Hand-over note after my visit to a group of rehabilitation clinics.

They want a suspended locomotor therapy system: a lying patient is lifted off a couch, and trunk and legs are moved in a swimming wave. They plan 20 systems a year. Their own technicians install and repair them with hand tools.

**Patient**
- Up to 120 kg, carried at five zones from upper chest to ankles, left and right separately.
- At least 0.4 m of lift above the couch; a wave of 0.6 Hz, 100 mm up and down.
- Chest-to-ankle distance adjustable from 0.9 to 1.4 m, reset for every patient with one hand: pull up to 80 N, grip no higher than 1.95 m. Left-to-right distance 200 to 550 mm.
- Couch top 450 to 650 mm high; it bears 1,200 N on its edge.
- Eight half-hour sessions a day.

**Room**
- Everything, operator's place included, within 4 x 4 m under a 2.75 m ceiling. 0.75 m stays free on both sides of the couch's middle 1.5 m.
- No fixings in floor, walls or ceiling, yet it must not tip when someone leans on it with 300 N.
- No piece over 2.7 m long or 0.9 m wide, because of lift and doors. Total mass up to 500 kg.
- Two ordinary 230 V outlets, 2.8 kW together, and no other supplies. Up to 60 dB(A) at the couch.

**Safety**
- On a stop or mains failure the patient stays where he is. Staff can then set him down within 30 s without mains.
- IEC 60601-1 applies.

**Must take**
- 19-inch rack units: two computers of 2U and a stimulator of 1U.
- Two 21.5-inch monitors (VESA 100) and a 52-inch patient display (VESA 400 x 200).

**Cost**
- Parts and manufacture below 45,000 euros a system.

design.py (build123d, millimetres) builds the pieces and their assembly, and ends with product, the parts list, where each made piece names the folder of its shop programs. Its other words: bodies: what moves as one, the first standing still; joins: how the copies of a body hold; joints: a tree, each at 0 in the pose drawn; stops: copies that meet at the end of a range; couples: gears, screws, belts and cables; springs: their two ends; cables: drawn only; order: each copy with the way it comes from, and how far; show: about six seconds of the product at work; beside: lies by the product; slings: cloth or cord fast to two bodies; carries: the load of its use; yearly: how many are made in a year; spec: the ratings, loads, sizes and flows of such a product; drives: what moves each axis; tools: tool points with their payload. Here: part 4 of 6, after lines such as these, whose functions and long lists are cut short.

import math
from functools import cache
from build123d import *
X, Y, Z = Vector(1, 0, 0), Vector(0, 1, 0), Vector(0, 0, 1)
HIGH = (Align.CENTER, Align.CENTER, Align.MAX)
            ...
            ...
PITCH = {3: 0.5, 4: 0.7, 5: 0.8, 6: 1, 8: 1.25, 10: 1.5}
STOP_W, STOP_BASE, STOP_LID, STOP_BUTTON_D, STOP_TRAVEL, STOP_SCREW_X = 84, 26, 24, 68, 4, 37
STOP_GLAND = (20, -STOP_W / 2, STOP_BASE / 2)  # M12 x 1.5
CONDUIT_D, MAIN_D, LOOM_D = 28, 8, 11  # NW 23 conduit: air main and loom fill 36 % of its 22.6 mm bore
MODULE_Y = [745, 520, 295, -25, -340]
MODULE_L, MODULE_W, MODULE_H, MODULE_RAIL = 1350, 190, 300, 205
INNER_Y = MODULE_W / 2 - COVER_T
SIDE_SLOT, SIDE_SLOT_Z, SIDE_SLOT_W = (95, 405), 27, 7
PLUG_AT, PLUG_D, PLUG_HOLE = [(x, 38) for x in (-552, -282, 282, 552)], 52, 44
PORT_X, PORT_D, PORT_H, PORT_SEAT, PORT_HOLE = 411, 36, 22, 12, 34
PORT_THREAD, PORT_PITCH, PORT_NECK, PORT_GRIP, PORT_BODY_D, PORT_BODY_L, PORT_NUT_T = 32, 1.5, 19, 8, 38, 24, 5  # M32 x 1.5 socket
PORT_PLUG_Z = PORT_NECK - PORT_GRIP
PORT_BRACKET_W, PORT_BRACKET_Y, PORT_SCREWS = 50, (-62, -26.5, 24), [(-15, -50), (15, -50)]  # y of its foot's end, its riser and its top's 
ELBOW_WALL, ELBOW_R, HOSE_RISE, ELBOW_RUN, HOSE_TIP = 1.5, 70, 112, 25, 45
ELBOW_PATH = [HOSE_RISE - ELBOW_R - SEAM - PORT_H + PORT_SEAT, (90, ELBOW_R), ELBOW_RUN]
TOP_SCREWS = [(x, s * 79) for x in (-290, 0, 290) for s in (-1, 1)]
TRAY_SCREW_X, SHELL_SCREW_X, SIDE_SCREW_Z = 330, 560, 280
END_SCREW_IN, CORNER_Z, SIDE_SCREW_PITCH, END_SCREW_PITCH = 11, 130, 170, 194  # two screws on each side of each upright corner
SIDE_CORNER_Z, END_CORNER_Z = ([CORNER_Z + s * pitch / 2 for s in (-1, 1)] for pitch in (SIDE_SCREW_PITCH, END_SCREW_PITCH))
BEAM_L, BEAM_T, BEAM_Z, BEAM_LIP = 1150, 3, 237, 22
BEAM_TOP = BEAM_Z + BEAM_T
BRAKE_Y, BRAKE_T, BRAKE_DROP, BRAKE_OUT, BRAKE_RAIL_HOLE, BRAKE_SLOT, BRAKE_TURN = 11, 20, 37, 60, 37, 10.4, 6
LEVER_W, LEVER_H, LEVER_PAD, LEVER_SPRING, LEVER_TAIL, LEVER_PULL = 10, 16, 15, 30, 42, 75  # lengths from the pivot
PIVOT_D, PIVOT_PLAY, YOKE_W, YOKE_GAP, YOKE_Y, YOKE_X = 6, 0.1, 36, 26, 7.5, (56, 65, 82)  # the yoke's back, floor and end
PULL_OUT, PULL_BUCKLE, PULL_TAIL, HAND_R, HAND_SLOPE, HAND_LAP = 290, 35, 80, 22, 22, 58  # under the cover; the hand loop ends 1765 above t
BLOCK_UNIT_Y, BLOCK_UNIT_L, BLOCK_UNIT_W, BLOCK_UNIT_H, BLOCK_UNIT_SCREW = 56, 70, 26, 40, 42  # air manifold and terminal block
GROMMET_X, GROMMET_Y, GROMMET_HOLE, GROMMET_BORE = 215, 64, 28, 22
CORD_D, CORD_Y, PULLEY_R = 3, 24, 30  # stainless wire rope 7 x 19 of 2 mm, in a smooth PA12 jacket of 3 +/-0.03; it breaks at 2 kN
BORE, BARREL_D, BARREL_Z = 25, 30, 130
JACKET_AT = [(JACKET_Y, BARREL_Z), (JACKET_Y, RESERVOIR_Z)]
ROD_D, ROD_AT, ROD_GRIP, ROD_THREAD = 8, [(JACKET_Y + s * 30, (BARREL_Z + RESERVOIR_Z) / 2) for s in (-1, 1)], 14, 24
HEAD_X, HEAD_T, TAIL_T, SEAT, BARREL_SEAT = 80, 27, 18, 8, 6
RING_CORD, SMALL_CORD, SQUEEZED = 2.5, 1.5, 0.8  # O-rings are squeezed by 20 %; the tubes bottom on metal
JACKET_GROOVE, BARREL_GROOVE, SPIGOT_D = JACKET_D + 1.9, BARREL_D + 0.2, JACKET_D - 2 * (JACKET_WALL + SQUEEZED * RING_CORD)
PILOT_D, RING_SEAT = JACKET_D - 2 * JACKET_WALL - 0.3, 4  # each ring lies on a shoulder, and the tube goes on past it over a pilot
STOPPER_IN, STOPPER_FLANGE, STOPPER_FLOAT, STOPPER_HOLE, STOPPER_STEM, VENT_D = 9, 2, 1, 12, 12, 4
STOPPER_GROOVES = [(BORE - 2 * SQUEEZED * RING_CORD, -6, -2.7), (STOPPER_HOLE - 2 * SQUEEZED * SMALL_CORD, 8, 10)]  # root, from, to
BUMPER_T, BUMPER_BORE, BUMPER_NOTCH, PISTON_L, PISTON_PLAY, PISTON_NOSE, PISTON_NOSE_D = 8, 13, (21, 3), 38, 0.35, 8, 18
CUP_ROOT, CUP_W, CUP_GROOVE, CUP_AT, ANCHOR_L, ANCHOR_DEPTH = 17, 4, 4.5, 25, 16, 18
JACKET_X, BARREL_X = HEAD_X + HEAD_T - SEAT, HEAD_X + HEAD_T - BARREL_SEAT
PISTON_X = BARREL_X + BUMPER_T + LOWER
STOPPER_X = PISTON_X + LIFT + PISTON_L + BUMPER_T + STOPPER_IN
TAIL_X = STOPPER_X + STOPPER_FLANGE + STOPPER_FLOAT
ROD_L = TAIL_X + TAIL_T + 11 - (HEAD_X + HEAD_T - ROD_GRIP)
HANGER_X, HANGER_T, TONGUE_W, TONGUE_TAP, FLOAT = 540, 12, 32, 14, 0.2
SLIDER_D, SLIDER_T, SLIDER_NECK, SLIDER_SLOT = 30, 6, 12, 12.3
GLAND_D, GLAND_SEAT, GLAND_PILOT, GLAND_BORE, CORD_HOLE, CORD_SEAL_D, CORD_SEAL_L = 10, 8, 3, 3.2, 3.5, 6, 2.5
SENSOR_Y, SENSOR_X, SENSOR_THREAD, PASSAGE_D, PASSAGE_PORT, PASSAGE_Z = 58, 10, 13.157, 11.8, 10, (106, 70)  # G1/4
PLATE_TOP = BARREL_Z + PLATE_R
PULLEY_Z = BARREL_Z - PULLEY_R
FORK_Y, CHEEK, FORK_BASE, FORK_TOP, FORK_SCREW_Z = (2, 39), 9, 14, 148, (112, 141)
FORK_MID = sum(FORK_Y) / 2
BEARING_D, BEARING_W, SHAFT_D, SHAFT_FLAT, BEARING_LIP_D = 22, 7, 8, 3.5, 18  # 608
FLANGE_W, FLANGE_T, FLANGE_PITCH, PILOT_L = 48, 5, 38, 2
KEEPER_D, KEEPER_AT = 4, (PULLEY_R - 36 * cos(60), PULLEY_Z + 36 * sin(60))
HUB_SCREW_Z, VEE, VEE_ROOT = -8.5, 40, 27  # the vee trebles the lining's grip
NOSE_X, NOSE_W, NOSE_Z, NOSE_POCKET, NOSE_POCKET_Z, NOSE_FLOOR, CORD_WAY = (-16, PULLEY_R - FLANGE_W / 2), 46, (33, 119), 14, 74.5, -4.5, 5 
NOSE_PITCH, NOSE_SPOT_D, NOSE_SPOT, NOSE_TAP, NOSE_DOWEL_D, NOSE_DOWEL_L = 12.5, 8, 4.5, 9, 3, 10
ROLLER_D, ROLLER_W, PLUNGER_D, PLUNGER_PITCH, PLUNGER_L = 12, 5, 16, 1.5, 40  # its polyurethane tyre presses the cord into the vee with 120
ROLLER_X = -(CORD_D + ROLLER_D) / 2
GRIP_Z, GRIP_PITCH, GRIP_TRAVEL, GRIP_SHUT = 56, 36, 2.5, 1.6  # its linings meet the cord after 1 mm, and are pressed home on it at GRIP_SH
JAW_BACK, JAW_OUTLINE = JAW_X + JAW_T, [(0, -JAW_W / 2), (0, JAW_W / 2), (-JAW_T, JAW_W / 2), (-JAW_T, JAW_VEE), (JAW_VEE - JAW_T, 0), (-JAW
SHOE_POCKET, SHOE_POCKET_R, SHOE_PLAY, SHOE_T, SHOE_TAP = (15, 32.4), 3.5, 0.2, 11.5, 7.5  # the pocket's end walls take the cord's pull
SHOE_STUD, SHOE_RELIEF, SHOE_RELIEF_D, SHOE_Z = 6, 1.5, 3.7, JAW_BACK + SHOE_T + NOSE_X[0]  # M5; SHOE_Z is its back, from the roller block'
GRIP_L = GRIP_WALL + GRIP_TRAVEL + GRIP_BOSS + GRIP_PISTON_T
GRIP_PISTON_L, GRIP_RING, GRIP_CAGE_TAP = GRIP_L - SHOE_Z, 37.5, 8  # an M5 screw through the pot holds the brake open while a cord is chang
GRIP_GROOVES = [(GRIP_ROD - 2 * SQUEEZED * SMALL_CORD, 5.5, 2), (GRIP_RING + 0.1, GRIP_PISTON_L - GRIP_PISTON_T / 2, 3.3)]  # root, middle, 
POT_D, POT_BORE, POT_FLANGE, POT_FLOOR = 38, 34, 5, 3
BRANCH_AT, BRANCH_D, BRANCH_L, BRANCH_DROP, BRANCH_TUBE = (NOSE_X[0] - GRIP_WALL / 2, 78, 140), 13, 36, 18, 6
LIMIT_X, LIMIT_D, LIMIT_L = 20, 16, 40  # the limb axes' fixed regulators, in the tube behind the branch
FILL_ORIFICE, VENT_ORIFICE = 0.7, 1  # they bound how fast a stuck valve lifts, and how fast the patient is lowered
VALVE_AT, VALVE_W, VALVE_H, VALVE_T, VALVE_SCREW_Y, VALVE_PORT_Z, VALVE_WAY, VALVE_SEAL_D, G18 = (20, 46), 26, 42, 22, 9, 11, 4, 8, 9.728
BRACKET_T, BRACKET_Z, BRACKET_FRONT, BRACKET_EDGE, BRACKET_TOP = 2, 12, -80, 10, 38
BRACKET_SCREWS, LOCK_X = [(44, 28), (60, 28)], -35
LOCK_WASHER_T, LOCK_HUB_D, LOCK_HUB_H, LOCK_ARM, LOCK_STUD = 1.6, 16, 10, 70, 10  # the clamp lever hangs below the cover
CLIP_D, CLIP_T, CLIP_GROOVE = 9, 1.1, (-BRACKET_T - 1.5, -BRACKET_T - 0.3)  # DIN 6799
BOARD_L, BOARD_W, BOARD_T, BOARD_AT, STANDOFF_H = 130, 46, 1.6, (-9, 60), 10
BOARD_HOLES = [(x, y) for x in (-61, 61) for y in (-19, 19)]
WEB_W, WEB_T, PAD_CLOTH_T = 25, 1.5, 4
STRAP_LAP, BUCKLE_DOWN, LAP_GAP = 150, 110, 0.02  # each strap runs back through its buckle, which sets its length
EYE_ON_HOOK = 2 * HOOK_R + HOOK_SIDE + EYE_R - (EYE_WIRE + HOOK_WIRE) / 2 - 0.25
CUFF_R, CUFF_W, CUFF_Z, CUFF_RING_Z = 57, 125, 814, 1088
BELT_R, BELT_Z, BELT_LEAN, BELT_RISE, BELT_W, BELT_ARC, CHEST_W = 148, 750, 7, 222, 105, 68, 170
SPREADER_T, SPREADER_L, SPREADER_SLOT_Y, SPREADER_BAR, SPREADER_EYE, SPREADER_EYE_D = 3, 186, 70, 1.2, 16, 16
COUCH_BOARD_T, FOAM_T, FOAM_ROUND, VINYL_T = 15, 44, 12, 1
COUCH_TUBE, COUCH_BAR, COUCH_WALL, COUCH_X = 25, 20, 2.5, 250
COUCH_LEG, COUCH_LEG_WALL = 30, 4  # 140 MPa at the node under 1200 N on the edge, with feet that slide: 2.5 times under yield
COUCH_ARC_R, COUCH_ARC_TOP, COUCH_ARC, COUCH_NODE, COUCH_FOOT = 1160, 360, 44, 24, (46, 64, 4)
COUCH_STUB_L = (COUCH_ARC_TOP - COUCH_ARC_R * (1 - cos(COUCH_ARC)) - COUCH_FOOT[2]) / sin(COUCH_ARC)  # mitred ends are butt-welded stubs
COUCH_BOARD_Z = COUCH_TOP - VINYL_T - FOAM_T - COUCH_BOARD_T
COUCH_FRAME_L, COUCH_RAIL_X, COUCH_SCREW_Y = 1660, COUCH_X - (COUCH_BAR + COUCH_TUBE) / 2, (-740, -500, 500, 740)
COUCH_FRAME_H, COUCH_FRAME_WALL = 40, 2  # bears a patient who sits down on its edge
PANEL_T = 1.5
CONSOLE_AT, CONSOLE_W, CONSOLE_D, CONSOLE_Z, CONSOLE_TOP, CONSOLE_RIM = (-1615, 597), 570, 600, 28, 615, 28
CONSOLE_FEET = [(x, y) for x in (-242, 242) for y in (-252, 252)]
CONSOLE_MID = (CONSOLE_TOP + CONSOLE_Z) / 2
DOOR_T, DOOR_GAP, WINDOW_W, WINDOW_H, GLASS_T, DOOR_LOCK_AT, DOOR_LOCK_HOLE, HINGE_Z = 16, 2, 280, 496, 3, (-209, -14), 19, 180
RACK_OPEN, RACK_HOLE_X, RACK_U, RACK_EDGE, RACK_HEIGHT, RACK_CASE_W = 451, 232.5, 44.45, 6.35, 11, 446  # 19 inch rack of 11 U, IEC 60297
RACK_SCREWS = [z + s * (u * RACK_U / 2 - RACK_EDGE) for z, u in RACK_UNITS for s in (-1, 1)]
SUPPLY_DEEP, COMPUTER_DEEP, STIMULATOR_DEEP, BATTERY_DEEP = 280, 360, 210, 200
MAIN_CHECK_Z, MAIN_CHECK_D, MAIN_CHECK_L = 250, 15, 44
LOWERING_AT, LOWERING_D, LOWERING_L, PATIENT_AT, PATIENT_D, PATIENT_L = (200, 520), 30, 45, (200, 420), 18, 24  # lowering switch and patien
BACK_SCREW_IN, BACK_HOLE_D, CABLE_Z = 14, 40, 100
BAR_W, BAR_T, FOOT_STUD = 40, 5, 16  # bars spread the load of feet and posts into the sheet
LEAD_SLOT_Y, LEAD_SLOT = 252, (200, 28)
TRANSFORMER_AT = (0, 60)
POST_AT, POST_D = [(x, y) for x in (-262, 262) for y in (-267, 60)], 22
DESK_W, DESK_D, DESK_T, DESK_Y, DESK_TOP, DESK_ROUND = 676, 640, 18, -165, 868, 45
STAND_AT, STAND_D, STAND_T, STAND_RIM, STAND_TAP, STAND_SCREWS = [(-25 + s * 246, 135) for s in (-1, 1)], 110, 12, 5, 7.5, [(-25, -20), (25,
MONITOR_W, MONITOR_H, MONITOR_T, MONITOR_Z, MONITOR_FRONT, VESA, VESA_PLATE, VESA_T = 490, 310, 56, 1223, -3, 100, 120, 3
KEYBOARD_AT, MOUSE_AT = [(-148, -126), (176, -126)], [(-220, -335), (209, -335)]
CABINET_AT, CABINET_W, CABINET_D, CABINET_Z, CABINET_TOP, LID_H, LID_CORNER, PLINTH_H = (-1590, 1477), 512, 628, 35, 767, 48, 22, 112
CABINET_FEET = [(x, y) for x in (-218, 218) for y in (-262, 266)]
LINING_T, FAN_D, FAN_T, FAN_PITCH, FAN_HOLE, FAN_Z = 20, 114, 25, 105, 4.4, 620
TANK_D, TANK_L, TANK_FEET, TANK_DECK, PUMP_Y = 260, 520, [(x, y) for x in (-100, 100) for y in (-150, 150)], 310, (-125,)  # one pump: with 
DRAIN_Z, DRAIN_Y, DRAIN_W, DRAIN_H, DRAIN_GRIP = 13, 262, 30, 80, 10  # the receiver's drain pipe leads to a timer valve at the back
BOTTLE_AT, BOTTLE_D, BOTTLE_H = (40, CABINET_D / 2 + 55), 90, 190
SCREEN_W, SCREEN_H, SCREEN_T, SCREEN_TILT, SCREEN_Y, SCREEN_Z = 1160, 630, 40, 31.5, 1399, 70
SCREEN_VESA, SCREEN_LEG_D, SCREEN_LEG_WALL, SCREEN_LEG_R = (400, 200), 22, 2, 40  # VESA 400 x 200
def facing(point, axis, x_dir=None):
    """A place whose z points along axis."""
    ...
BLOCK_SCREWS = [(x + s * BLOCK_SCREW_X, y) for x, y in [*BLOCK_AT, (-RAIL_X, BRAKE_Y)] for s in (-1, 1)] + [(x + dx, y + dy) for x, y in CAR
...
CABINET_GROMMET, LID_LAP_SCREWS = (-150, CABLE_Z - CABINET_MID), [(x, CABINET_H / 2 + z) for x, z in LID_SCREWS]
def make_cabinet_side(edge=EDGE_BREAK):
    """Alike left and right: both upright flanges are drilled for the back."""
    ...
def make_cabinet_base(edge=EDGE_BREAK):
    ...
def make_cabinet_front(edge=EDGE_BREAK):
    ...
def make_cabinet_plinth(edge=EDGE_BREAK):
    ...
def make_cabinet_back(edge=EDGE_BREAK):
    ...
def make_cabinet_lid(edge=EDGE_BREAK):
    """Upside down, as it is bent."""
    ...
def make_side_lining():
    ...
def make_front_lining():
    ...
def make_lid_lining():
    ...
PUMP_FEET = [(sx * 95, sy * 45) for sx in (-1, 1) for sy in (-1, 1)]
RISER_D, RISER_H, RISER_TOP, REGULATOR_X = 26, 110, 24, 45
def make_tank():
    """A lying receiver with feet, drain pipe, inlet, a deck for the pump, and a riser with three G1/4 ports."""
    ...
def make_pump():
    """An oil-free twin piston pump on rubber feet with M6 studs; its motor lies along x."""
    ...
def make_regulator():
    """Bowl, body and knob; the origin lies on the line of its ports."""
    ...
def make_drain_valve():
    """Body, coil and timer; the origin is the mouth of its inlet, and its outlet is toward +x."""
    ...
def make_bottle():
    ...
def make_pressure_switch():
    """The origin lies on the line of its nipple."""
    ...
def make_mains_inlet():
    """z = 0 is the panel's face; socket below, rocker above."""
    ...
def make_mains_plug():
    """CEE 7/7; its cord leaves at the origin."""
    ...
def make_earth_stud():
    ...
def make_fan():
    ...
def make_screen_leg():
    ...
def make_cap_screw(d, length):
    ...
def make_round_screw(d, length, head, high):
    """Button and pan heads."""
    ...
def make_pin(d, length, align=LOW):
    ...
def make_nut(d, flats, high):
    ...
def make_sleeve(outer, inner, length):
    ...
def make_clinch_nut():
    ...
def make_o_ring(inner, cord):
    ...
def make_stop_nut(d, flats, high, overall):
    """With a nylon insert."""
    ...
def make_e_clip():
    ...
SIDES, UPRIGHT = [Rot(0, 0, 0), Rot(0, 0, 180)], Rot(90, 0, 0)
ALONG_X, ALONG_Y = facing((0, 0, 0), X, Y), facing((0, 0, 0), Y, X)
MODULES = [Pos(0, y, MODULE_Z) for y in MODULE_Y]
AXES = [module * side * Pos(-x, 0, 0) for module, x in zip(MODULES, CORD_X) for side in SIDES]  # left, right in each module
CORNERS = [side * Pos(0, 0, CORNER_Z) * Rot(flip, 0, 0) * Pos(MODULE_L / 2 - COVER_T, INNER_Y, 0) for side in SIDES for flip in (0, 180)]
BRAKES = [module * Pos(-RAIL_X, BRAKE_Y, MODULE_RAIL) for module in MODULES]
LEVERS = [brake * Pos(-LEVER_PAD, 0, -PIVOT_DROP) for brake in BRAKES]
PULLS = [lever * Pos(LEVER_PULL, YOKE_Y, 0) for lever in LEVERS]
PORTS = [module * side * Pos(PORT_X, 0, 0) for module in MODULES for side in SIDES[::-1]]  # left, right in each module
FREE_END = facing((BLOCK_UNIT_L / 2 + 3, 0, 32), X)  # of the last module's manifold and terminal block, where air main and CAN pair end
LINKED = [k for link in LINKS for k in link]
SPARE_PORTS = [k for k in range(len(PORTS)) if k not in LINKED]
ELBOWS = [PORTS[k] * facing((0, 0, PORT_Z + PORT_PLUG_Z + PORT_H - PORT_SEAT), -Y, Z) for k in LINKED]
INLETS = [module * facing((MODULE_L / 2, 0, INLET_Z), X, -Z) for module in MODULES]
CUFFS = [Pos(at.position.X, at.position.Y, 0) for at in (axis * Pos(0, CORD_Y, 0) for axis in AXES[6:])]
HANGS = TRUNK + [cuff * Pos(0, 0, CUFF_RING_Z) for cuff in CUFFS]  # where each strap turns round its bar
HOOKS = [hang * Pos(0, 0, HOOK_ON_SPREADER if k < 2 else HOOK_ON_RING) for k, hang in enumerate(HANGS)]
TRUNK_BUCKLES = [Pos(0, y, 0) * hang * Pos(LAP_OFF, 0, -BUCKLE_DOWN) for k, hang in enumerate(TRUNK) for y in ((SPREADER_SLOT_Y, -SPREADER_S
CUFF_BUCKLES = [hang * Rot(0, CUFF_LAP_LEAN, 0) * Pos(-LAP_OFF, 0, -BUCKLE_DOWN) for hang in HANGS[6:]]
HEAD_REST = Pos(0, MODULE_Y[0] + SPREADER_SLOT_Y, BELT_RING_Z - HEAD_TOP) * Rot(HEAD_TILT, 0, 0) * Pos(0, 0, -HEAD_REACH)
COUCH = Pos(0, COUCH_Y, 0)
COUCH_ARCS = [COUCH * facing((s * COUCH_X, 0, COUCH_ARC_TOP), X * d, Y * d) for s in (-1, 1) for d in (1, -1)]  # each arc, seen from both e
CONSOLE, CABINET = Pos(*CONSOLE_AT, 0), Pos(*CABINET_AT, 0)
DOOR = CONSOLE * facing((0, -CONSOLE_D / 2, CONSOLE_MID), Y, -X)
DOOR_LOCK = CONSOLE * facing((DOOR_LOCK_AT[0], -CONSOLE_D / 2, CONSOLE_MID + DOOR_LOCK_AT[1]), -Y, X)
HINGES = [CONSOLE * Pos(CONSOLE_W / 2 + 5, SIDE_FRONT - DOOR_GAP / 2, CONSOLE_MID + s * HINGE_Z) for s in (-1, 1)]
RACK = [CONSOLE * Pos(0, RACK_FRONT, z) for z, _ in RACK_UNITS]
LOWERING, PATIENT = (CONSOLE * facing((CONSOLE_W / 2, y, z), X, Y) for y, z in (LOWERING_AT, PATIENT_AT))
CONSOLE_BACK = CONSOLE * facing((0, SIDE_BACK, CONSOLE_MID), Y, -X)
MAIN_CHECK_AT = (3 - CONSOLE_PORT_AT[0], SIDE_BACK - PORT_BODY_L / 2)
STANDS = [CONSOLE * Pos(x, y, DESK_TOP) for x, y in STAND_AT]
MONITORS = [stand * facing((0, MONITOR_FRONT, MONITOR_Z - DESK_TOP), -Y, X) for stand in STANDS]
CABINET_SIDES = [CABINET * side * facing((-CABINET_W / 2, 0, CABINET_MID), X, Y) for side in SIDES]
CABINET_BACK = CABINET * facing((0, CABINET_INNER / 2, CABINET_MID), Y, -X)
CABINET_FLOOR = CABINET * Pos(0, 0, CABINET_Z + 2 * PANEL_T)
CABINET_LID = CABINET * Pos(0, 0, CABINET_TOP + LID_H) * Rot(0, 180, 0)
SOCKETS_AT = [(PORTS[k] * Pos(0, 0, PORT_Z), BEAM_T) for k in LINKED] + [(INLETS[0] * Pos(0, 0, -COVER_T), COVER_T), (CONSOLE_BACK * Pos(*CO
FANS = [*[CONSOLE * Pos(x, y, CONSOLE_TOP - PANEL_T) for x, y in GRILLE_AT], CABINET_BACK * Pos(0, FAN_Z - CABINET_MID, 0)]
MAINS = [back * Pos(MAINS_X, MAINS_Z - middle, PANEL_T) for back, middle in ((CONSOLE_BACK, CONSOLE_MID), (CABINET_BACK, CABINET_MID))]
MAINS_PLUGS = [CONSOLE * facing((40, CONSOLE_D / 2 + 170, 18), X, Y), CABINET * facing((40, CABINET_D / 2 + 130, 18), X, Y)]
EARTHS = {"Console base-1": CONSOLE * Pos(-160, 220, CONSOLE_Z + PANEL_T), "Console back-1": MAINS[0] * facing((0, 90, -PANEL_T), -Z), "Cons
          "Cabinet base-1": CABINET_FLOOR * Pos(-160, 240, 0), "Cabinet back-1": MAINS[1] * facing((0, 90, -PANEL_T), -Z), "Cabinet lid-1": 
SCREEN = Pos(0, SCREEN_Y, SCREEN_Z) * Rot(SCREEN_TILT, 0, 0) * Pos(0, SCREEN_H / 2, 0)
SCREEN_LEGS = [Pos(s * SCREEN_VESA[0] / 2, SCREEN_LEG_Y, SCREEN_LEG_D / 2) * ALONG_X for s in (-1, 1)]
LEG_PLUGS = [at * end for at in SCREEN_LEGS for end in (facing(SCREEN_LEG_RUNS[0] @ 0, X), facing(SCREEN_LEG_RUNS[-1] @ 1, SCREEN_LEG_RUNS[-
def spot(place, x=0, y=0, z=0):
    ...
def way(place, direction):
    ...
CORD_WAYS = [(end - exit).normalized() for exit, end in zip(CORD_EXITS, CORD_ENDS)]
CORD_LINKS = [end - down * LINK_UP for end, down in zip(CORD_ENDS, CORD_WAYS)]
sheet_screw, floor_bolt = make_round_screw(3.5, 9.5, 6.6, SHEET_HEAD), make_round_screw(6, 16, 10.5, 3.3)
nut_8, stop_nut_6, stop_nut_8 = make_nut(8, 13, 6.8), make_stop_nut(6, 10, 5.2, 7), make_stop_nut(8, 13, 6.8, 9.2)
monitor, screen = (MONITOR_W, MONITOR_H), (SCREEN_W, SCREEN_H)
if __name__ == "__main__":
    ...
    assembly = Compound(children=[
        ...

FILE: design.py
        *[at * Pos(x, y, BEAM_TOP) * make_cap_screw(6, 12) for at in MODULES for x, y in BLOCK_SCREWS],  # Block screw
        *[at * UPRIGHT * make_brake_housing() for at in BRAKES],  # Brake housing
        *[at * make_brake_lever() for at in LEVERS],  # Brake lever
        *[at * facing((0, -BRAKE_T / 2, 0), Y) * make_pin(PIVOT_D, BRAKE_T) for at in LEVERS],  # Lever pin
        *[at * facing((0, -YOKE_W / 2, 0), Y) * make_pin(PIVOT_D, YOKE_W) for at in PULLS],  # Strap pin
        *[at * Pos(LEVER_PAD, 0, LEVER_H / 2) * make_brake_pad() for at in LEVERS],  # Brake pad
        *[at * Pos(-LEVER_SPRING, 0, LEVER_H / 2) * make_brake_spring() for at in LEVERS],  # Brake spring
        *[at * make_pull_strap() for at in PULLS],  # Pull strap
        *[at * Pos(PULL_R - (WEB_T + LAP_GAP) / 2, 0, -PULL_PIN_Z - PULL_BUCKLE) * make_buckle() for at in PULLS],  # Pull buckle
        *[at * eyelet * make_eyelet() for at in PULLS for eyelet in EYELETS],  # Strap eyelet
        *[at * Pos(0, BLOCK_UNIT_Y, BEAM_TOP) * make_block_unit() for at in MODULES],  # Air manifold
        *[at * Pos(0, -BLOCK_UNIT_Y, BEAM_TOP) * make_block_unit() for at in MODULES],  # Terminal block
        MODULES[-1] * Pos(0, BLOCK_UNIT_Y, BEAM_TOP) * FREE_END * make_main_plug(),  # Main plug-1
        MODULES[-1] * Pos(0, -BLOCK_UNIT_Y, BEAM_TOP) * FREE_END * make_main_plug(),  # Bus terminator-1
        *[at * Pos(x, y, BEAM_TOP + 3) * sheet_screw for at in MODULES for x, y in UNIT_SCREWS],  # Unit screw
        *[at * side * Pos(-GROMMET_X, GROMMET_Y, BEAM_Z) * make_grommet(GROMMET_HOLE, GROMMET_BORE, BEAM_T) for at in MODULES for side in SIDES],  # Beam grommet
        *[at * make_cover_tray() for at in MODULES],  # Cover tray
        *[at * side * make_cover_end() for at in MODULES for side in SIDES],  # Cover end
        *[at * make_cover_top() for at in MODULES],  # Cover top
        *[at * corner * make_cover_angle() for at in MODULES for corner in CORNERS],  # Cover angle
        *[at * screw * sheet_screw for at in MODULES for screw in END_SCREWS],  # End screw
        *[at * Pos(x, y, MODULE_H) * sheet_screw for at in MODULES for x, y in TOP_SCREWS],  # Top screw
        *[at * facing((s * x, side * MODULE_W / 2, z), side * Y) * sheet_screw for at in MODULES for side in (1, -1) for s in (-1, 1)
          for x, z in ((TRAY_SCREW_X, SIDE_SCREW_Z), (SHELL_SCREW_X, SIDE_SCREW_Z), *[(MODULE_L / 2 - END_SCREW_IN, z) for z in SIDE_CORNER_Z])],  # Side screw
        *[at * Pos(x, y, MODULE_H) * make_plug(PLUG_D, PLUG_HOLE, 7) for at in MODULES for x, y in PLUG_AT],  # Top plug
        *[PORTS[k] * Pos(0, 0, BEAM_TOP) * make_port_bracket() for k in LINKED],  # Port bracket
        *[PORTS[k] * Pos(x, y, BEAM_TOP + BEAM_T) * sheet_screw for k in LINKED for x, y in PORT_SCREWS],  # Port screw
        *[at * make_port() for at, _ in SOCKETS_AT],  # Port
        *[at * Pos(0, 0, t) * make_nut(PORT_THREAD, PORT_D, PORT_NUT_T) for at, t in SOCKETS_AT],  # Port nut
        *[at * Pos(0, 0, PORT_PLUG_Z) * make_port_plug() for at, _ in SOCKETS_AT],  # Port plug
        *[at * make_plug(PORT_D, PORT_THREAD + 0.4, 7) for at in INLETS[1:]],  # Inlet plug
        *[PORTS[k] * Pos(0, 0, MODULE_H) * make_port_cap() for k in SPARE_PORTS],  # Port cap
        *[at * make_elbow() for at in ELBOWS],  # Elbow
        *[at * facing((ELBOW_PATH[0] + ELBOW_R, ELBOW_R + ELBOW_RUN, 0), Y) * make_coupling() for at in ELBOWS],  # Coupling

        *[at * Pos(HEAD_X, 0, 0) * make_cylinder_head() for at in AXES],  # Cylinder head
        *[at * Pos(TAIL_X, 0, 0) * make_tail_cap() for at in AXES],  # Tail cap
        *[at * Pos(HANGER_X, 0, 0) * make_tail_hanger() for at in AXES],  # Tail hanger
        *[at * facing((HANGER_X, ROD_AT[1][0] + ROD_D / 2 + 8, ROD_AT[1][1]), Y) * make_pin(5, 8, HIGH) for at in AXES],  # Hanger screw
        *[at * Pos(BARREL_X, CORD_Y, BARREL_Z) * ALONG_X * Rot(0, 0, 90) * make_barrel() for at in AXES],  # Barrel
        *[at * Pos(JACKET_X, y, z) * ALONG_X * make_jacket() for at in AXES for y, z in JACKET_AT],  # Jacket
        *[at * Pos(HEAD_X + HEAD_T - RING_SEAT + RING_CORD / 2, y, z) * ALONG_X * make_o_ring(SPIGOT_D, RING_CORD) for at in AXES for y, z in JACKET_AT],  # Head ring
        *[at * Pos(TAIL_X + RING_SEAT - RING_CORD / 2, y, z) * ALONG_X * make_o_ring(SPIGOT_D, RING_CORD) for at in AXES for y, z in JACKET_AT],  # Tail ring
        *[at * Pos(STOPPER_X, CORD_Y, BARREL_Z) * ALONG_X * make_stopper() for at in AXES],  # Stopper
        *[at * Pos(STOPPER_X + sum(STOPPER_GROOVES[0][1:]) / 2, CORD_Y, BARREL_Z) * ALONG_X * make_o_ring(STOPPER_GROOVES[0][0], RING_CORD) for at in AXES],  # Barrel ring
        *[at * Pos(STOPPER_X + sum(STOPPER_GROOVES[1][1:]) / 2, CORD_Y, BARREL_Z) * ALONG_X * make_o_ring(STOPPER_GROOVES[1][0], SMALL_CORD) for at in AXES],  # Stem ring
        *[at * Pos(HEAD_X + GLAND_SEAT, CORD_Y, BARREL_Z) * ALONG_X * make_cord_seal() for at in AXES],  # Cord seal
        *[at * Pos(HEAD_X + SQUEEZED * SMALL_CORD / 2, *VALVE_AT) * ALONG_X * make_o_ring(VALVE_SEAL_D - 2 * SMALL_CORD, SMALL_CORD) for at in AXES],  # Valve seal
        *[at * Pos(HEAD_X + HEAD_T - ROD_GRIP, y, z) * ALONG_X * make_tie_rod() for at in AXES for y, z in ROD_AT],  # Tie rod
        *[at * Pos(TAIL_X + TAIL_T, y, z) * ALONG_X * make_sleeve(16, 8.4, 1.6) for at in AXES for y, z in ROD_AT],  # Rod washer
        *[at * Pos(TAIL_X + TAIL_T + 1.6, y, z) * ALONG_X * nut_8 for at in AXES for y, z in ROD_AT],  # Rod nut
        *[at * Pos(x, CORD_Y, BARREL_Z) * ALONG_X * make_bumper() for at in AXES for x in (BARREL_X, STOPPER_X - STOPPER_IN - BUMPER_T)],  # Bumper
        *[at * Pos(PISTON_X, CORD_Y, BARREL_Z) * ALONG_X * make_piston() for at in AXES],  # Piston
        *[at * Pos(PISTON_X + CUP_AT, CORD_Y, BARREL_Z) * ALONG_X * make_piston_cup() for at in AXES],  # Piston cup
        *[at * Pos(PISTON_X, CORD_Y, BARREL_Z) * ALONG_X * make_cord_anchor() for at in AXES],  # Cord anchor
        *[at * Pos(HEAD_X, CORD_Y, BARREL_Z) * ALONG_X * make_gland() for at in AXES],  # Gland
        *[at * Pos(PULLEY_R, FORK_Y[1], PULLEY_Z) * make_fork() for at in AXES],  # Fork
        *[at * facing((HEAD_X - FORK_BASE + FORK_SPOT, FORK_MID, z), -X) * make_cap_screw(5, 18) for at in AXES for z in FORK_SCREW_Z],  # Fork screw
        *[at * Pos(PULLEY_R, y, PULLEY_Z) * ALONG_Y * make_sleeve(BEARING_D, 12.6, BEARING_W) for at in AXES for y in (FORK_Y[0] + CHEEK - BEARING_W, FORK_Y[1] - CHEEK)],  # Bearing outer
        *[at * Pos(PULLEY_R, y, PULLEY_Z) * ALONG_Y * make_sleeve(12.5, SHAFT_D, BEARING_W) for at in AXES for y in (FORK_Y[0] + CHEEK - BEARING_W, FORK_Y[1] - CHEEK)],  # Bearing inner
        *[at * Pos(PULLEY_R, CORD_Y, PULLEY_Z) * ALONG_Y * make_pulley() for at in AXES],  # Pulley
        *[at * Pos(PULLEY_R, CORD_Y, PULLEY_Z) * ALONG_Y * make_pulley_lining() for at in AXES],  # Pulley lining
        *[at * facing((PULLEY_R - SHAFT_FLAT - 6, CORD_Y + HUB_SCREW_Z, PULLEY_Z), -X) * make_pin(4, 6, HIGH) for at in AXES],  # Hub screw
        *[at * Pos(KEEPER_AT[0], FORK_Y[0] + 0.5, KEEPER_AT[1]) * ALONG_Y * make_pin(KEEPER_D, 36) for at in AXES],  # Cord keeper
        *[at * Pos(PULLEY_R, FORK_Y[1], PULLEY_Z) * ALONG_Y * make_gearmotor() for at in AXES],  # Gearmotor
        *[at * Pos(PULLEY_R, FORK_Y[1], PULLEY_Z) * ALONG_Y * make_motor_shaft() for at in AXES],  # Motor shaft
        *[at * facing((PULLEY_R + x, FORK_Y[1] + FLANGE_T, PULLEY_Z + z), Y) * make_cap_screw(4, 12) for at in AXES for x, z in FLANGE_HOLES],  # Motor screw
        *[at * make_roller_block() for at in AXES],  # Roller block
        *[at * facing((NOSE_X[1] - NOSE_DOWEL_L / 2, y, z), X) * make_pin(NOSE_DOWEL_D, NOSE_DOWEL_L) for at in AXES for y, z in NOSE_DOWELS],  # Roller block dowel
        *[at * facing((NOSE_X[0] + NOSE_SPOT, y, z), -X) * make_cap_screw(4, 25) for at in AXES for y, z in NOSE_SCREWS],  # Roller block screw
        *[at * facing((ROLLER_X, CORD_Y, PULLEY_Z), X, -Z) * make_roller_plunger() for at in AXES],  # Roller plunger
        *[at * facing((ROLLER_X, CORD_Y, PULLEY_Z), X, -Z) * make_pinch_roller() for at in AXES],  # Pinch roller
        *[at * facing((NOSE_X[0], CORD_Y, PULLEY_Z), -X, Y) * make_nut(PLUNGER_D, 24, 8) for at in AXES],  # Plunger nut
        *[at * GRIP * make_grip_cylinder() for at in AXES],  # Cord brake cylinder
        *[at * GRIP * Pos(0, 0, SHOE_Z) * make_grip_piston() for at in AXES],  # Cord brake piston
        *[at * GRIP * Pos(0, 0, SHOE_Z + GRIP_GROOVES[0][1]) * make_o_ring(GRIP_GROOVES[0][0], SMALL_CORD) for at in AXES],  # Brake rod ring
        *[at * GRIP * Pos(0, 0, SHOE_Z + GRIP_GROOVES[1][1]) * make_o_ring(GRIP_RING, RING_CORD) for at in AXES],  # Brake piston ring
        *[at * GRIP * Pos(0, 0, SHOE_Z) * make_grip_shoe() for at in AXES],  # Cord brake shoe
        *[at * Pos(0, CORD_Y, GRIP_Z) * side * Pos(JAW_BACK, 0, 0) * make_grip_lining() for at in AXES for side in SIDES],  # Cord brake lining
        *[at * GRIP * Pos(0, 0, GRIP_L) * make_grip_spring() for at in AXES],  # Cord brake spring
        *[at * GRIP * Pos(0, 0, GRIP_L) * make_spring_pot() for at in AXES],  # Spring pot
        *[at * GRIP * Pos(x, y, GRIP_L + POT_FLANGE) * make_cap_screw(4, 45) for at in AXES for x, y in GRIP_SCREWS],  # Cord brake screw
        *[at * GRIP * GRIP_PORT * make_grip_valve() for at in AXES],  # Cord brake valve
        *[at * Pos(BRANCH_AT) * make_branch_fitting() for at in AXES],  # Branch fitting
        *[at * Pos(LIMIT_X, *BRANCH_AT[1:]) * ALONG_X * make_line_valve(LIMIT_D, LIMIT_L, BRANCH_TUBE) for at in AXES[6:8]],  # Thigh regulator
        *[at * Pos(LIMIT_X, *BRANCH_AT[1:]) * ALONG_X * make_line_valve(LIMIT_D, LIMIT_L, BRANCH_TUBE) for at in AXES[8:]],  # Ankle regulator
        *[at * Pos(HEAD_X, *VALVE_AT) * make_valve() for at in AXES],  # Valve

        *[at * facing((HEAD_X - VALVE_T, VALVE_AT[0] + s * VALVE_SCREW_Y, VALVE_AT[1]), -X) * make_cap_screw(4, 30) for at in AXES for s in (-1, 1)],  # Valve screw
        *[at * facing((HEAD_X - VALVE_T / 2, VALVE_AT[0] + VALVE_W / 2, VALVE_AT[1] + VALVE_PORT_Z), Y, Z) * make_fitting(G18, 6, 13, 12, 24, FILL_ORIFICE) for at in AXES],  # Check valve
        *[at * facing((HEAD_X - VALVE_T / 2, VALVE_AT[0] + VALVE_W / 2, VALVE_AT[1] - VALVE_PORT_Z), Y, Z) * make_fitting(G18, 6, 13, 10, 16, VENT_ORIFICE) for at in AXES],  # Silencer
        *[at * Pos(HEAD_X + SENSOR_X, SENSOR_Y, PLATE_TOP) * make_fitting(SENSOR_THREAD, 11, 19, 18, 28, 3) for at in AXES],  # Pressure sensor
        *[at * make_guide_bracket() for at in AXES],  # Guide bracket
        *[at * facing((HEAD_X - BRACKET_T, y, z), -X) * make_round_screw(4, 10, 7.6, 2.2) for at in AXES for y, z in BRACKET_SCREWS],  # Bracket screw
        *[at * Pos(0, CORD_Y, BRACKET_Z + BRACKET_T) * make_fairlead() for at in AXES],  # Fairlead
        *[at * Pos(0, CORD_Y, BRACKET_Z + BRACKET_T + CLIP_GROOVE[0]) * make_e_clip() for at in AXES],  # Fairlead clip
        *[at * facing((LOCK_X, INNER_Y - BRACKET_T, SIDE_SLOT_Z), -Y) * make_clinch_nut() for at in AXES],  # Lock nut
        *[at * facing((LOCK_X, MODULE_W / 2, SIDE_SLOT_Z), Y) * make_sleeve(12, 6.4, LOCK_WASHER_T) for at in AXES],  # Lock washer
        *[at * facing((LOCK_X, MODULE_W / 2 + LOCK_WASHER_T, SIDE_SLOT_Z), Y, -X) * make_lock_lever() for at in AXES],  # Lock lever
        *[at * Pos(BOARD_AT[0] + x, BOARD_AT[1] + y, BRACKET_Z) * make_sleeve(4.2, 3, STANDOFF_H) for at in AXES for x, y in BOARD_HOLES],  # Standoff
        *[at * Pos(*BOARD_AT, BRACKET_Z + STANDOFF_H) * make_axis_board() for at in AXES],  # Axis board
        *[at * Pos(BOARD_AT[0] + x, BOARD_AT[1] + y, BRACKET_Z + STANDOFF_H + BOARD_T) * make_cap_screw(3, 6) for at in AXES for x, y in BOARD_HOLES],  # Board screw
        *[at * Pos(x, CORD_Y, BEAM_TOP) * make_slider() for at in AXES for x in (HEAD_X + HEAD_T / 2, HANGER_X)],  # Slider
        *[at * Pos(x, CORD_Y, BEAM_TOP + SLIDER_T) * make_cap_screw(6, 20) for at in AXES for x in (HEAD_X + HEAD_T / 2, HANGER_X)],  # Slider screw

        *[at * Pos(0, 0, EYE_ON_HOOK) * make_cord_eye() for at in HOOKS],  # Cord eye
        *[facing(at, down) * make_cord_link() for at, down in zip(CORD_LINKS, CORD_WAYS)],  # Cord link
        *[at * UPRIGHT * make_snap_hook() for at in HOOKS],  # Snap hook
        *[at * UPRIGHT * make_hook_gate() for at in HOOKS],  # Hook gate
        *[at * ALONG_X * make_spreader() for at in HANGS[:2]],  # Spreader
        *[at * ALONG_X * make_sling_ring() for at in HANGS[2:]],  # Sling ring
        *[Pos(0, y, BELT_Z) * make_sling_strap() for y in (MODULE_Y[0] + SPREADER_SLOT_Y, MODULE_Y[0] - SPREADER_SLOT_Y, *MODULE_Y[1:3])],  # Sling strap
        Pos(0, MODULE_Y[0], BELT_Z) * make_chest_pad(),  # Chest pad-1
        *[Pos(0, y, BELT_Z) * make_belt_pad() for y in MODULE_Y[1:3]],  # Belt pad
        HEAD_REST * make_head_strap(),  # Head strap-1
        HEAD_REST * make_head_band(),  # Head band-1
        HEAD_REST * Rot(0, 0, 90) * make_brow_strap(),  # Brow strap-1
        *[at * Pos(0, 0, CUFF_Z) * make_cuff_strap() for at in CUFFS],  # Cuff strap
        *[at * Pos(0, 0, CUFF_Z) * make_cuff() for at in CUFFS],  # Cuff
        *[at * make_buckle() for at in TRUNK_BUCKLES],  # Sling buckle
        *[at * make_buckle() for at in CUFF_BUCKLES],  # Cuff buckle

        *[at * make_couch_arc() for at in COUCH_ARCS[::2]],  # Couch arc
        *[at * Pos(0, -COUCH_ARC_R, 0) * Rot(0, 0, -COUCH_ARC) * facing((COUCH_STUB_L / 2, COUCH_ARC_R, 0), X, Y) * make_couch_stub() for at in COUCH_ARCS],  # Couch stub
        *[COUCH * Pos(s * COUCH_X, d * (COUCH_ARC_R * sin(COUCH_ARC) + COUCH_STUB_L * cos(COUCH_ARC)), 0) * make_couch_foot() for s in (-1, 1) for d in (1, -1)],  # Couch foot
        *[at * Pos(0, -COUCH_ARC_R, 0) * Rot(0, 0, 90 - COUCH_NODE) * Pos(COUCH_ARC_R + COUCH_LEG / 2, 0, 0) * make_couch_strut() for at in COUCH_ARCS],  # Couch strut
        *[COUCH * Pos(0, d * COUCH_NODE_Y, COUCH_NODE_Z) * ALONG_X * make_couch_cross_bar() for d in (1, -1)],  # Couch cross bar
        *[COUCH * Pos(s * (COUCH_CROSS_L / 2 - COUCH_BAR / 2 - 4), 0, COUCH_NODE_Z) * ALONG_Y * make_couch_tie() for s in (-1, 1)],  # Couch tie
        *[COUCH * facing((s * COUCH_RAIL_X, 0, COUCH_BOARD_Z - COUCH_FRAME_H / 2), s * Y, s * X) * make_couch_rail() for s in (-1, 1)],  # Couch rail
        *[COUCH * facing((0, d * COUCH_FRAME_L / 2, COUCH_BOARD_Z - COUCH_FRAME_H / 2), X, d * Y) * make_couch_end_bar() for d in (1, -1)],  # Couch end bar
        COUCH * Pos(0, 0, COUCH_BOARD_Z) * make_couch_board(),  # Couch board-1
        COUCH * Pos(0, 0, COUCH_BOARD_Z + COUCH_BOARD_T) * make_couch_foam(),  # Couch foam-1
        COUCH * Pos(0, 0, COUCH_BOARD_Z) * make_couch_cover(),  # Couch cover-1
        *[COUCH * facing((x, y, COUCH_BOARD_Z - COUCH_FRAME_WALL), -Z) * make_round_screw(4.2, 16, 8, 3.4) for x, y in COUCH_SCREWS],  # Couch screw

        CONSOLE * Pos(0, 0, CONSOLE_Z) * make_console_base(),  # Console base-1
        CONSOLE * Pos(0, 0, CONSOLE_TOP) * Rot(0, 180, 0) * make_console_top(),  # Console top-1
        CONSOLE * facing((-CONSOLE_W / 2, 0, CONSOLE_MID), X, Y) * make_console_left_side(),  # Console left side-1
        CONSOLE * facing((CONSOLE_W / 2, 0, CONSOLE_MID), -X, -Y) * make_console_right_side(),  # Console right side-1
        *[CONSOLE * Pos(x, 0, CONSOLE_Z + PANEL_T) * make_console_bar() for x, _ in CONSOLE_FEET[::2]],  # Console bar
        *[CONSOLE * Pos(x, 0, CONSOLE_TOP - PANEL_T - BAR_T) * make_post_bar() for x, _ in POST_AT[::2]],  # Post bar
        *[CONSOLE * facing((s * RACK_INSIDE, RACK_FRONT, CONSOLE_MID), Y, -s * X) * make_rack_rail() for s in (-1, 1)],  # Rack rail
        CONSOLE * Pos(0, LEAD_SLOT_Y, CONSOLE_TOP - PANEL_T) * make_slot_grommet(),  # Slot grommet-1
        LOWERING * make_panel_unit(LOWERING_D, LOWERING_L, 10.1),  # Lowering switch-1
        LOWERING * make_lowering_knob(),  # Lowering knob-1
        LOWERING * facing((0, 0, -PANEL_T), -Z) * make_nut(LOWERING_D, 36, 5),  # Lowering switch nut-1
        CONSOLE * Pos(*MAIN_CHECK_AT, MAIN_CHECK_Z) * make_line_valve(MAIN_CHECK_D, MAIN_CHECK_L, MAIN_D),  # Main check valve-1
        PATIENT * make_panel_unit(PATIENT_D, PATIENT_L, 12),  # Patient socket-1
        PATIENT * facing((0, 0, -PANEL_T), -Z) * make_nut(PATIENT_D, 22, 4),  # Patient socket nut-1
        CONSOLE_BACK * make_console_back(),  # Console back-1
        *[at * Pos(0, 0, -FAN_T) * make_fan() for at in FANS],  # Fan
        *[at * Pos(x, y, PANEL_T) * make_round_screw(4, 35, 8, 3.1) for at in FANS for x, y in FAN_SCREWS],  # Fan screw
        *[at * facing((x, y, -FAN_T), -Z) * make_stop_nut(4, 7, 3.2, 5) for at in FANS for x, y in FAN_SCREWS],  # Fan nut
        *[at * make_mains_inlet() for at in MAINS],  # Mains inlet
        *[at * Pos(x, y, 3) * sheet_screw for at in MAINS for x, y in MAINS_SCREWS],  # Inlet screw
        *[at * make_mains_plug() for at in MAINS_PLUGS],  # Mains plug
        *[at * make_earth_stud() for at in EARTHS.values()],  # Earth stud
        *[at * Pos(0, 0, 1) * make_nut(5, 8, 4.7) for at in EARTHS.values()],  # Earth nut
        *[CONSOLE_BACK * Pos(x, y, PANEL_T) * sheet_screw for x, y in CONSOLE_BACK_SCREWS],  # Console screw
        *[at * make_grommet(BACK_HOLE_D, BACK_HOLE_D - 6, PANEL_T) for at in (CONSOLE_BACK * Pos(*CONSOLE_GROMMET, 0), CABINET_BACK * Pos(*CABINET_GROMMET, 0))],  # Panel grommet
        DOOR * make_console_door(),  # Console door-1
        DOOR * Pos(0, 0, PANEL_T) * make_slab(WINDOW_W + 20, WINDOW_H + 16, GLASS_T),  # Door glass-1
        DOOR_LOCK * make_door_lock(),  # Door lock-1
        DOOR_LOCK * facing((0, 0, -PANEL_T), -Z) * make_nut(DOOR_LOCK_HOLE, 22, 4),  # Door lock nut-1
        DOOR_LOCK * make_door_knob(),  # Door knob-1
        DOOR_LOCK * Pos(0, 0, -TONGUE_BACK) * make_door_tongue(),  # Door tongue-1
        DOOR_LOCK * facing((0, 0, -TONGUE_BACK - TONGUE_T), -Z) * make_round_screw(5, 8, 9.5, 2.75),  # Tongue screw-1
        *[at * make_hinge_leaf(False) for at in HINGES],  # Hinge leaf
        *[at * make_hinge_leaf(True) for at in HINGES],  # Door leaf
        *[CONSOLE * Pos(x, y, CONSOLE_Z) * make_machine_foot(42, CONSOLE_Z) for x, y in CONSOLE_FEET],  # Console foot
        *[CONSOLE * Pos(x, y, CONSOLE_Z + PANEL_T + BAR_T) * nut_8 for x, y in CONSOLE_FEET],  # Console foot nut
        RACK[0] * make_rack_unit(2, SUPPLY_DEEP),  # Power supply-1
        *[at * make_rack_unit(2, COMPUTER_DEEP) for at in RACK[1:3]],  # Computer
        RACK[3] * make_rack_unit(1, STIMULATOR_DEEP),  # Stimulator-1
        RACK[4] * make_rack_unit(1, BATTERY_DEEP),  # Lowering battery-1
        *[CONSOLE * facing((s * RACK_HOLE_X, RACK_FRONT - 3, z), -Y) * make_round_screw(6, 12, 10.5, 3.3) for z in RACK_SCREWS for s in (-1, 1)],  # Rack screw
        CONSOLE * Pos(*TRANSFORMER_AT, CONSOLE_Z + PANEL_T) * make_transformer(),  # Transformer-1
        *[CONSOLE * facing((x, y, CONSOLE_Z), -Z) * floor_bolt for x, y in TRANSFORMER_SCREWS],  # Transformer screw
        *[CONSOLE * Pos(x, y, CONSOLE_Z + PANEL_T + 3) * stop_nut_6 for x, y in TRANSFORMER_SCREWS],  # Transformer nut
        *[CONSOLE * Pos(x, y, CONSOLE_TOP) * make_desk_post() for x, y in POST_AT],  # Desk post
        *[CONSOLE * facing((x, y, CONSOLE_TOP - PANEL_T - BAR_T), -Z) * make_round_screw(8, 20, 14, 4.4) for x, y in POST_AT],  # Post screw
        CONSOLE * Pos(0, 0, DESK_TOP - DESK_T) * make_desk(),  # Desk-1
        *[CONSOLE * Pos(x, y, DESK_TOP - DESK_T) * make_desk_insert() for x, y in POST_AT],  # Desk insert
        *[at * make_stand_base() for at in STANDS],  # Stand base
        *[CONSOLE * facing((x, y, DESK_TOP - DESK_T), -Z) * make_sleeve(10, 5.3, 1) for x, y in DESK_SCREWS],  # Stand washer
        *[CONSOLE * facing((x, y, DESK_TOP - DESK_T - 1), -Z) * make_round_screw(5, 25, 9.5, 2.75) for x, y in DESK_SCREWS],  # Stand screw
        *[at * facing((0, 0, STAND_T), X, Z) * make_stand_arm() for at in STANDS],  # Stand arm
        *[at * Pos(0, 0, -MONITOR_T - VESA_T) * make_vesa_plate() for at in MONITORS],  # VESA plate
        *[at * make_display(*monitor, MONITOR_T, 16, (VESA, VESA), 4) for at in MONITORS],  # Monitor
        *[at * Pos(0, 0, -20) * make_slab(MONITOR_W - 32, MONITOR_H - 32, 18) for at in MONITORS],  # Monitor panel
        *[at * facing((sx * VESA / 2, sy * VESA / 2, -MONITOR_T - VESA_T), -Z) * make_round_screw(4, 12, 8, 3.1) for at in MONITORS for sx in (-1, 1) for sy in (-1, 1)],  # Monitor screw
        *[CONSOLE * Pos(x, y, DESK_TOP) * make_keyboard() for x, y in KEYBOARD_AT],  # Keyboard
        *[CONSOLE * Pos(x, y, DESK_TOP) * make_mouse() for x, y in MOUSE_AT],  # Mouse

        *[at * make_cabinet_side() for at in CABINET_SIDES],  # Cabinet side
        CABINET * Pos(0, 0, CABINET_Z + PANEL_T) * make_cabinet_base(),  # Cabinet base-1
        CABINET * facing((0, -CABINET_INNER / 2, CABINET_MID + (PLINTH_H + 1) / 2), -Y, X) * make_cabinet_front(),  # Cabinet front-1
        CABINET * facing((0, -CABINET_INNER / 2, CABINET_Z + PLINTH_H / 2), -Y, X) * make_cabinet_plinth(),  # Cabinet plinth-1
        CABINET_BACK * make_cabinet_back(),  # Cabinet back-1
        *[CABINET_BACK * Pos(x, y, PANEL_T) * sheet_screw for x, y in CABINET_BACK_SCREWS + LID_LAP_SCREWS],  # Cabinet screw
        *[CABINET_FLOOR * Pos(x, 0, 0) * make_cabinet_bar() for x, _ in CABINET_FEET[::2]],  # Cabinet bar
        CABINET_LID * make_cabinet_lid(),  # Cabinet lid-1
        *[at * Pos(0, 0, PANEL_T) * make_side_lining() for at in CABINET_SIDES],  # Side lining
        CABINET * facing((0, -CABINET_INNER / 2, CABINET_MID + PLINTH_H / 2), Y, -X) * make_front_lining(),  # Front lining-1
        CABINET_LID * Pos(0, 0, PANEL_T) * make_lid_lining(),  # Lid lining-1
        *[CABINET * Pos(x, y, CABINET_Z + PANEL_T) * make_machine_foot(38, CABINET_Z + PANEL_T) for x, y in CABINET_FEET],  # Cabinet foot
        *[CABINET_FLOOR * Pos(x, y, BAR_T) * nut_8 for x, y in CABINET_FEET],  # Cabinet foot nut
        CABINET_FLOOR * make_tank(),  # Air tank-1
        *[CABINET_FLOOR * Pos(0, y, TANK_DECK) * make_pump() for y in PUMP_Y],  # Pump
        *[CABINET_FLOOR * facing((x, y + at, TANK_DECK - 3), -Z) * stop_nut_6 for at in PUMP_Y for x, y in PUMP_FEET],  # Pump nut
        CABINET_FLOOR * Pos(REGULATOR_X, 0, TANK_DECK + RISER_H) * make_regulator(),  # Filter regulator-1
        CABINET_FLOOR * Pos(-REGULATOR_X, 0, TANK_DECK + RISER_H) * make_pressure_switch(),  # Pressure switch-1
        CABINET_FLOOR * Pos(0, 0, TANK_DECK + RISER_H + RISER_TOP) * make_fitting(SENSOR_THREAD, 10, 17, 15, 40, 6),  # Relief valve-1
        *[CABINET_FLOOR * facing((x, y, -PANEL_T), -Z) * floor_bolt for x, y in TANK_FEET],  # Tank screw
        *[CABINET_FLOOR * Pos(x, y, 3) * stop_nut_6 for x, y in TANK_FEET],  # Tank nut
        CABINET_FLOOR * Pos(0, DRAIN_Y, DRAIN_Z) * make_drain_valve(),  # Drain valve-1
        CABINET * Pos(*BOTTLE_AT, 0) * make_bottle(),  # Drain bottle-1

        SCREEN * make_display(*screen, SCREEN_T, 8, SCREEN_VESA, 6, 490),  # Screen-1
        SCREEN * Pos(0, 0, -20) * make_slab(SCREEN_W - 16, SCREEN_H - 16, 19),  # Screen panel-1
        *[at * make_screen_leg() for at in SCREEN_LEGS],  # Screen leg
        *[at * make_plug(SCREEN_LEG_D, SCREEN_LEG_D - 2 * SCREEN_LEG_WALL, 10, 2.5, False) for at in LEG_PLUGS],  # Leg plug
        *[SCREEN * facing((sx * SCREEN_VESA[0] / 2, sy * SCREEN_VESA[1] / 2, -SCREEN_T - SCREEN_LEG_D), -Z) * make_round_screw(6, 30, 10.5, 3.3) for sx in (-1, 1) for sy in (-1, 1)],  # Screen screw
    ])


# ---------------------------------------------------------------- The product

def of(piece, owner=0, each=1):
    """The names of the copies that belong to one axis, module or leg."""
    return [f"{piece}-{owner * each + k + 1}" for k in range(each)]


def one(piece, k=0):
    return f"{piece}-{k + 1}"


def every(counts, owner):
    return [name for piece, each in counts.items() for name in of(piece, owner, each)]


def put(names, come_from=None, travel=40, **more):
    step = {"put": [names] if isinstance(names, str) else list(names), **more}
    return step if come_from is None else {**step, "from": list(come_from), "travel": travel}


def group(name, steps, come_from, travel, **more):
    """Steps that are built aside, and the step that brings them in."""
    return [{"group": name, "steps": steps}, put("@" + name, come_from, travel, **more)]


def made(material, finish, *names, **more):
    return {name: {"folder": name.lower().replace(" ", "_"), "material": material, "finish": finish, **more} for name in names}


def bought(what, finish, material, grams, *threads, **more):
    return {"bought": what, "finish": finish, "material": material, "grams": grams, **({"threads": list(threads)} if threads else {}), **more}


def thread(male, d, pitch, start, end):
    return {"male": male, "d": d, "pitch": pitch, "from": list(start), "to": list(end)}


def cable(d, finish, *legs):
    """Each leg: a body, its place, and (point, direction) pairs in that place."""
    return {"d": d, "finish": finish, "through": [[body, list(spot(place, *point)), list(way(place, Vector(direction).normalized()))] for body, place, *points in legs for point, direction in points]}


WHITE, PEARL, GREY, CLOTH = "#f1f3f5 paint", "#dfe2e6 paint", "#bfc1be paint", "#38383c fabric"
STEEL, SHEET, STAINLESS, ALU, ALU_SHEET, ALU_TUBE, ACETAL = "mild steel S235", "steel DC01", "stainless steel 304", "aluminium 6061-T6", "aluminium 5052-H32", "aluminium 6063-T6", "acetal (POM)"
GEARMOTOR = "geared DC servo motor 24 V 60 W, 10:1, 2 N m, 160 rpm, with 500-line encoder"
STOP_BOX_NAME, BUTT_HINGE, CAM_LOCK = "emergency stop station, two channels, 24 V", "weld-on butt hinge 60 mm", "quarter-turn cam lock 19 mm"
MONITOR_NAME, SCREEN_NAME, SNAP_HOOK = "monitor 21.5 inch 230 V 20 W", "display 52 inch 230 V 110 W", "screw-lock snap hook DIN 5299 D 6 x 60, working load 120 kg"
ROLLER_PLUNGER, LOWERING_SWITCH = "spring plunger M16 x 1.5 with 12 mm polyurethane-tyred roller, 120 N", "rotary cam switch 30 mm, two make contacts and one break, 24 V 10 A"
AIR_BAR, THIGH_BAR, ANKLE_BAR = 7, 2.5, 1.5
G18_PITCH, G14_PITCH = 0.907, 1.337

pieces = {
    **made(STEEL, WHITE, "Leg", "Crown", "Foot stub", "Foot plate", "Foot gusset", "Crush sleeve", "Tie", "Bow", "Brace end"),
    **made(STEEL, GREY, "Console bar", "Post bar", "Cabinet bar"),
    **made(STEEL, "zinc steel", "Splice"),
    **made(STEEL, "#97999b paint", "Couch foot"),
    **made("structural steel S355", "#97999b paint", "Couch arc", "Couch stub", "Couch strut", "Couch cross bar", "Couch tie", "Couch rail", "Couch end bar"),
    **made(STEEL, "black paint", "Screen leg"),
    **made(STEEL, "#8f8d80 paint", "Stand arm", "VESA plate"),
    **made(STEEL, PEARL, "Stand base"),
    **made(SHEET, PEARL, "Stop strap"),
    **made(SHEET, GREY, "Console base", "Console top", "Console left side", "Console right side", "Console back", "Console door", "Rack rail",
           "Cabinet side", "Cabinet base", "Cabinet front", "Cabinet plinth", "Cabinet back", "Cabinet lid"),
    **made("hardened shaft steel", "chrome", "Rail"),
    **made(STAINLESS, "stainless steel", "Spreader"),
    **made(STAINLESS, "stainless steel", "Tie rod", threads=[thread(True, ROD_D, PITCH[ROD_D], (0, 0, a), (0, 0, b)) for a, b in ((0, ROD_THREAD), (ROD_L - ROD_THREAD, ROD_L))]),
    **made("spring steel", "steel", "Brake spring", "Cord brake spring"),
    **made(ALU, PEARL, "Clamp half", "Clamp cap", "Desk post"),
    **made(ALU, "aluminium", "Slide block", "Bushing carrier", "Brake housing", "Brake lever", "Tail cap", "Stopper", "Tail hanger", "Fork", "Roller block", "Pulley", "Fairlead",
           "Cord brake cylinder", "Spring pot"),
    **made(ALU, "aluminium", "Cord brake piston", threads=[thread(True, 5, PITCH[5], (0, 0, -SHOE_RELIEF), (0, 0, -SHOE_STUD))]),
    **made(ALU, "aluminium", "Cylinder head", threads=[thread(False, ROD_D, PITCH[ROD_D], (HEAD_T, y, z), (HEAD_T - ROD_GRIP - 1, y, z)) for y, z in ROD_AT]),
    **made(ALU_TUBE, "aluminium", "Barrel", "Jacket"),
    **made("aluminium 6061-T4", "#cdd1d6 paint", "Elbow"),
    **made(ALU_SHEET, "aluminium", "Crossbeam", "Guide bracket", "Port bracket", "Cover angle"),
    **made(ALU_SHEET, PEARL, "Cover tray", "Cover end", "Cover top"),
    **made("brass C360", "brass", "Slider"),
    **made("brass C360", "brass", "Cord brake shoe", threads=[thread(False, 5, PITCH[5], (0, 0, 0), (0, 0, -SHOE_TAP))]),
    **made(ACETAL, "white plastic", "Floating bush", "Piston"),
    **made("PTFE", "white plastic", "Gland"),
    **made("rubber NBR", "black rubber", "Foot pad", "Brake pad", "Bumper", "Pulley lining", "Cord brake lining"),
    **made("fabric", CLOTH, "Pull strap", "Sling strap", "Chest pad", "Belt pad", "Head strap", "Head band", "Brow strap", "Cuff strap", "Cuff"),
    **made("leather", "#efe4b4 leather", "Couch cover"),
    **made("foam", "#e8dfa8 foam", "Couch foam"),
    **made("foam", "#3a3c40 foam", "Side lining", "Front lining", "Lid lining"),
    **made("plywood", "plywood", "Couch board"),

    **made("MDF", "#ececec paint", "Desk"),
    **made("FR4", "green", "Axis board"),
    **{name: {"bought": size} for size, names in {
        "ISO4762 M4x12": ["Stop screw", "Motor screw"], "ISO4762 M4x25": ["Roller block screw"], "ISO4762 M4x30": ["Valve screw"], "ISO4762 M5x18": ["Fork screw"], "ISO4762 M6x12": ["Block screw"],
        "ISO4762 M4x45": ["Cord brake screw"], "ISO7045 M4x35": ["Fan screw"], "ISO10511 M4": ["Fan nut"], "ISO4035 M16x1.5": ["Plunger nut"],
        "ISO2338 3x10": ["Roller block dowel"], "ISO2338 5x12": ["Carrier dowel"], "ISO2338 6x20": ["Lever pin"], "ISO2338 6x36": ["Strap pin"],
        "ISO4762 M6x20": ["Slider screw"], "ISO7380 M4x10": ["Bracket screw"], "ISO7380 M5x8": ["Tongue screw"], "ISO7380 M5x25": ["Stand screw"], "ISO7380 M6x30": ["Screen screw"], "ISO7380 M8x20": ["Post screw"],
        "ISO7380 M6x12": ["Rack screw"], "ISO7380 M6x16": ["Transformer screw", "Tank screw"], "ISO4762 M3x6": ["Board screw"], "ISO7045 M4x12": ["Monitor screw"], "ISO4026 M4x6": ["Hub screw"], "ISO4026 M5x8": ["Hanger screw"],
        "ISO7089 M5": ["Stand washer"], "ISO7089 M6": ["Lock washer"], "ISO7089 M8": ["Rod washer"], "ISO7040 M6": ["Pump nut", "Tank nut", "Transformer nut"], "ISO7040 M8": ["Clamp nut"],
        "DIN6799 9": ["Fairlead clip"], "GLAND M12": ["Stop gland"], "ISO4032 M5": ["Earth nut"], "ISO4032 M8": ["Rod nut", "Console foot nut", "Cabinet foot nut"], "ISO2338 4x36": ["Cord keeper"], "CLINCH M6": ["Lock nut"], "STANDOFF M3x10": ["Standoff"],
        "TAPPING 3.5x9.5": ["Unit screw", "Top screw", "Side screw", "End screw", "Console screw", "Cabinet screw", "Port screw", "Inlet screw"], "TAPPING 4.2x16": ["Couch screw"],
        "BEARING 608": ["Bearing outer", "Bearing inner"], "ORING 72x2.5": ["Head ring", "Tail ring"], "ORING 21x2.5": ["Barrel ring"], "ORING 9.6x1.5": ["Stem ring", "Brake rod ring"],
        "ORING 5x1.5": ["Valve seal"], "ORING 37.5x2.5": ["Brake piston ring"]}.items() for name in names},
    **{name: {"bought": size, "finish": "blackened steel"} for name, size in {"Clamp bolt": "ISO4762 M8x70", "Pinch screw": "ISO4762 M6x30", "Brace bolt": "ISO4762 M10x70"}.items()},
    "Stop base": bought(STOP_BOX_NAME, "black plastic", "PC", 110, *[thread(False, 4, 0.7, (s * STOP_SCREW_X, 0, 0), (s * STOP_SCREW_X, 0, 12)) for s in (-1, 1)],
                        thread(False, 12, 1.5, STOP_GLAND, Vector(STOP_GLAND) + Y * 4)),
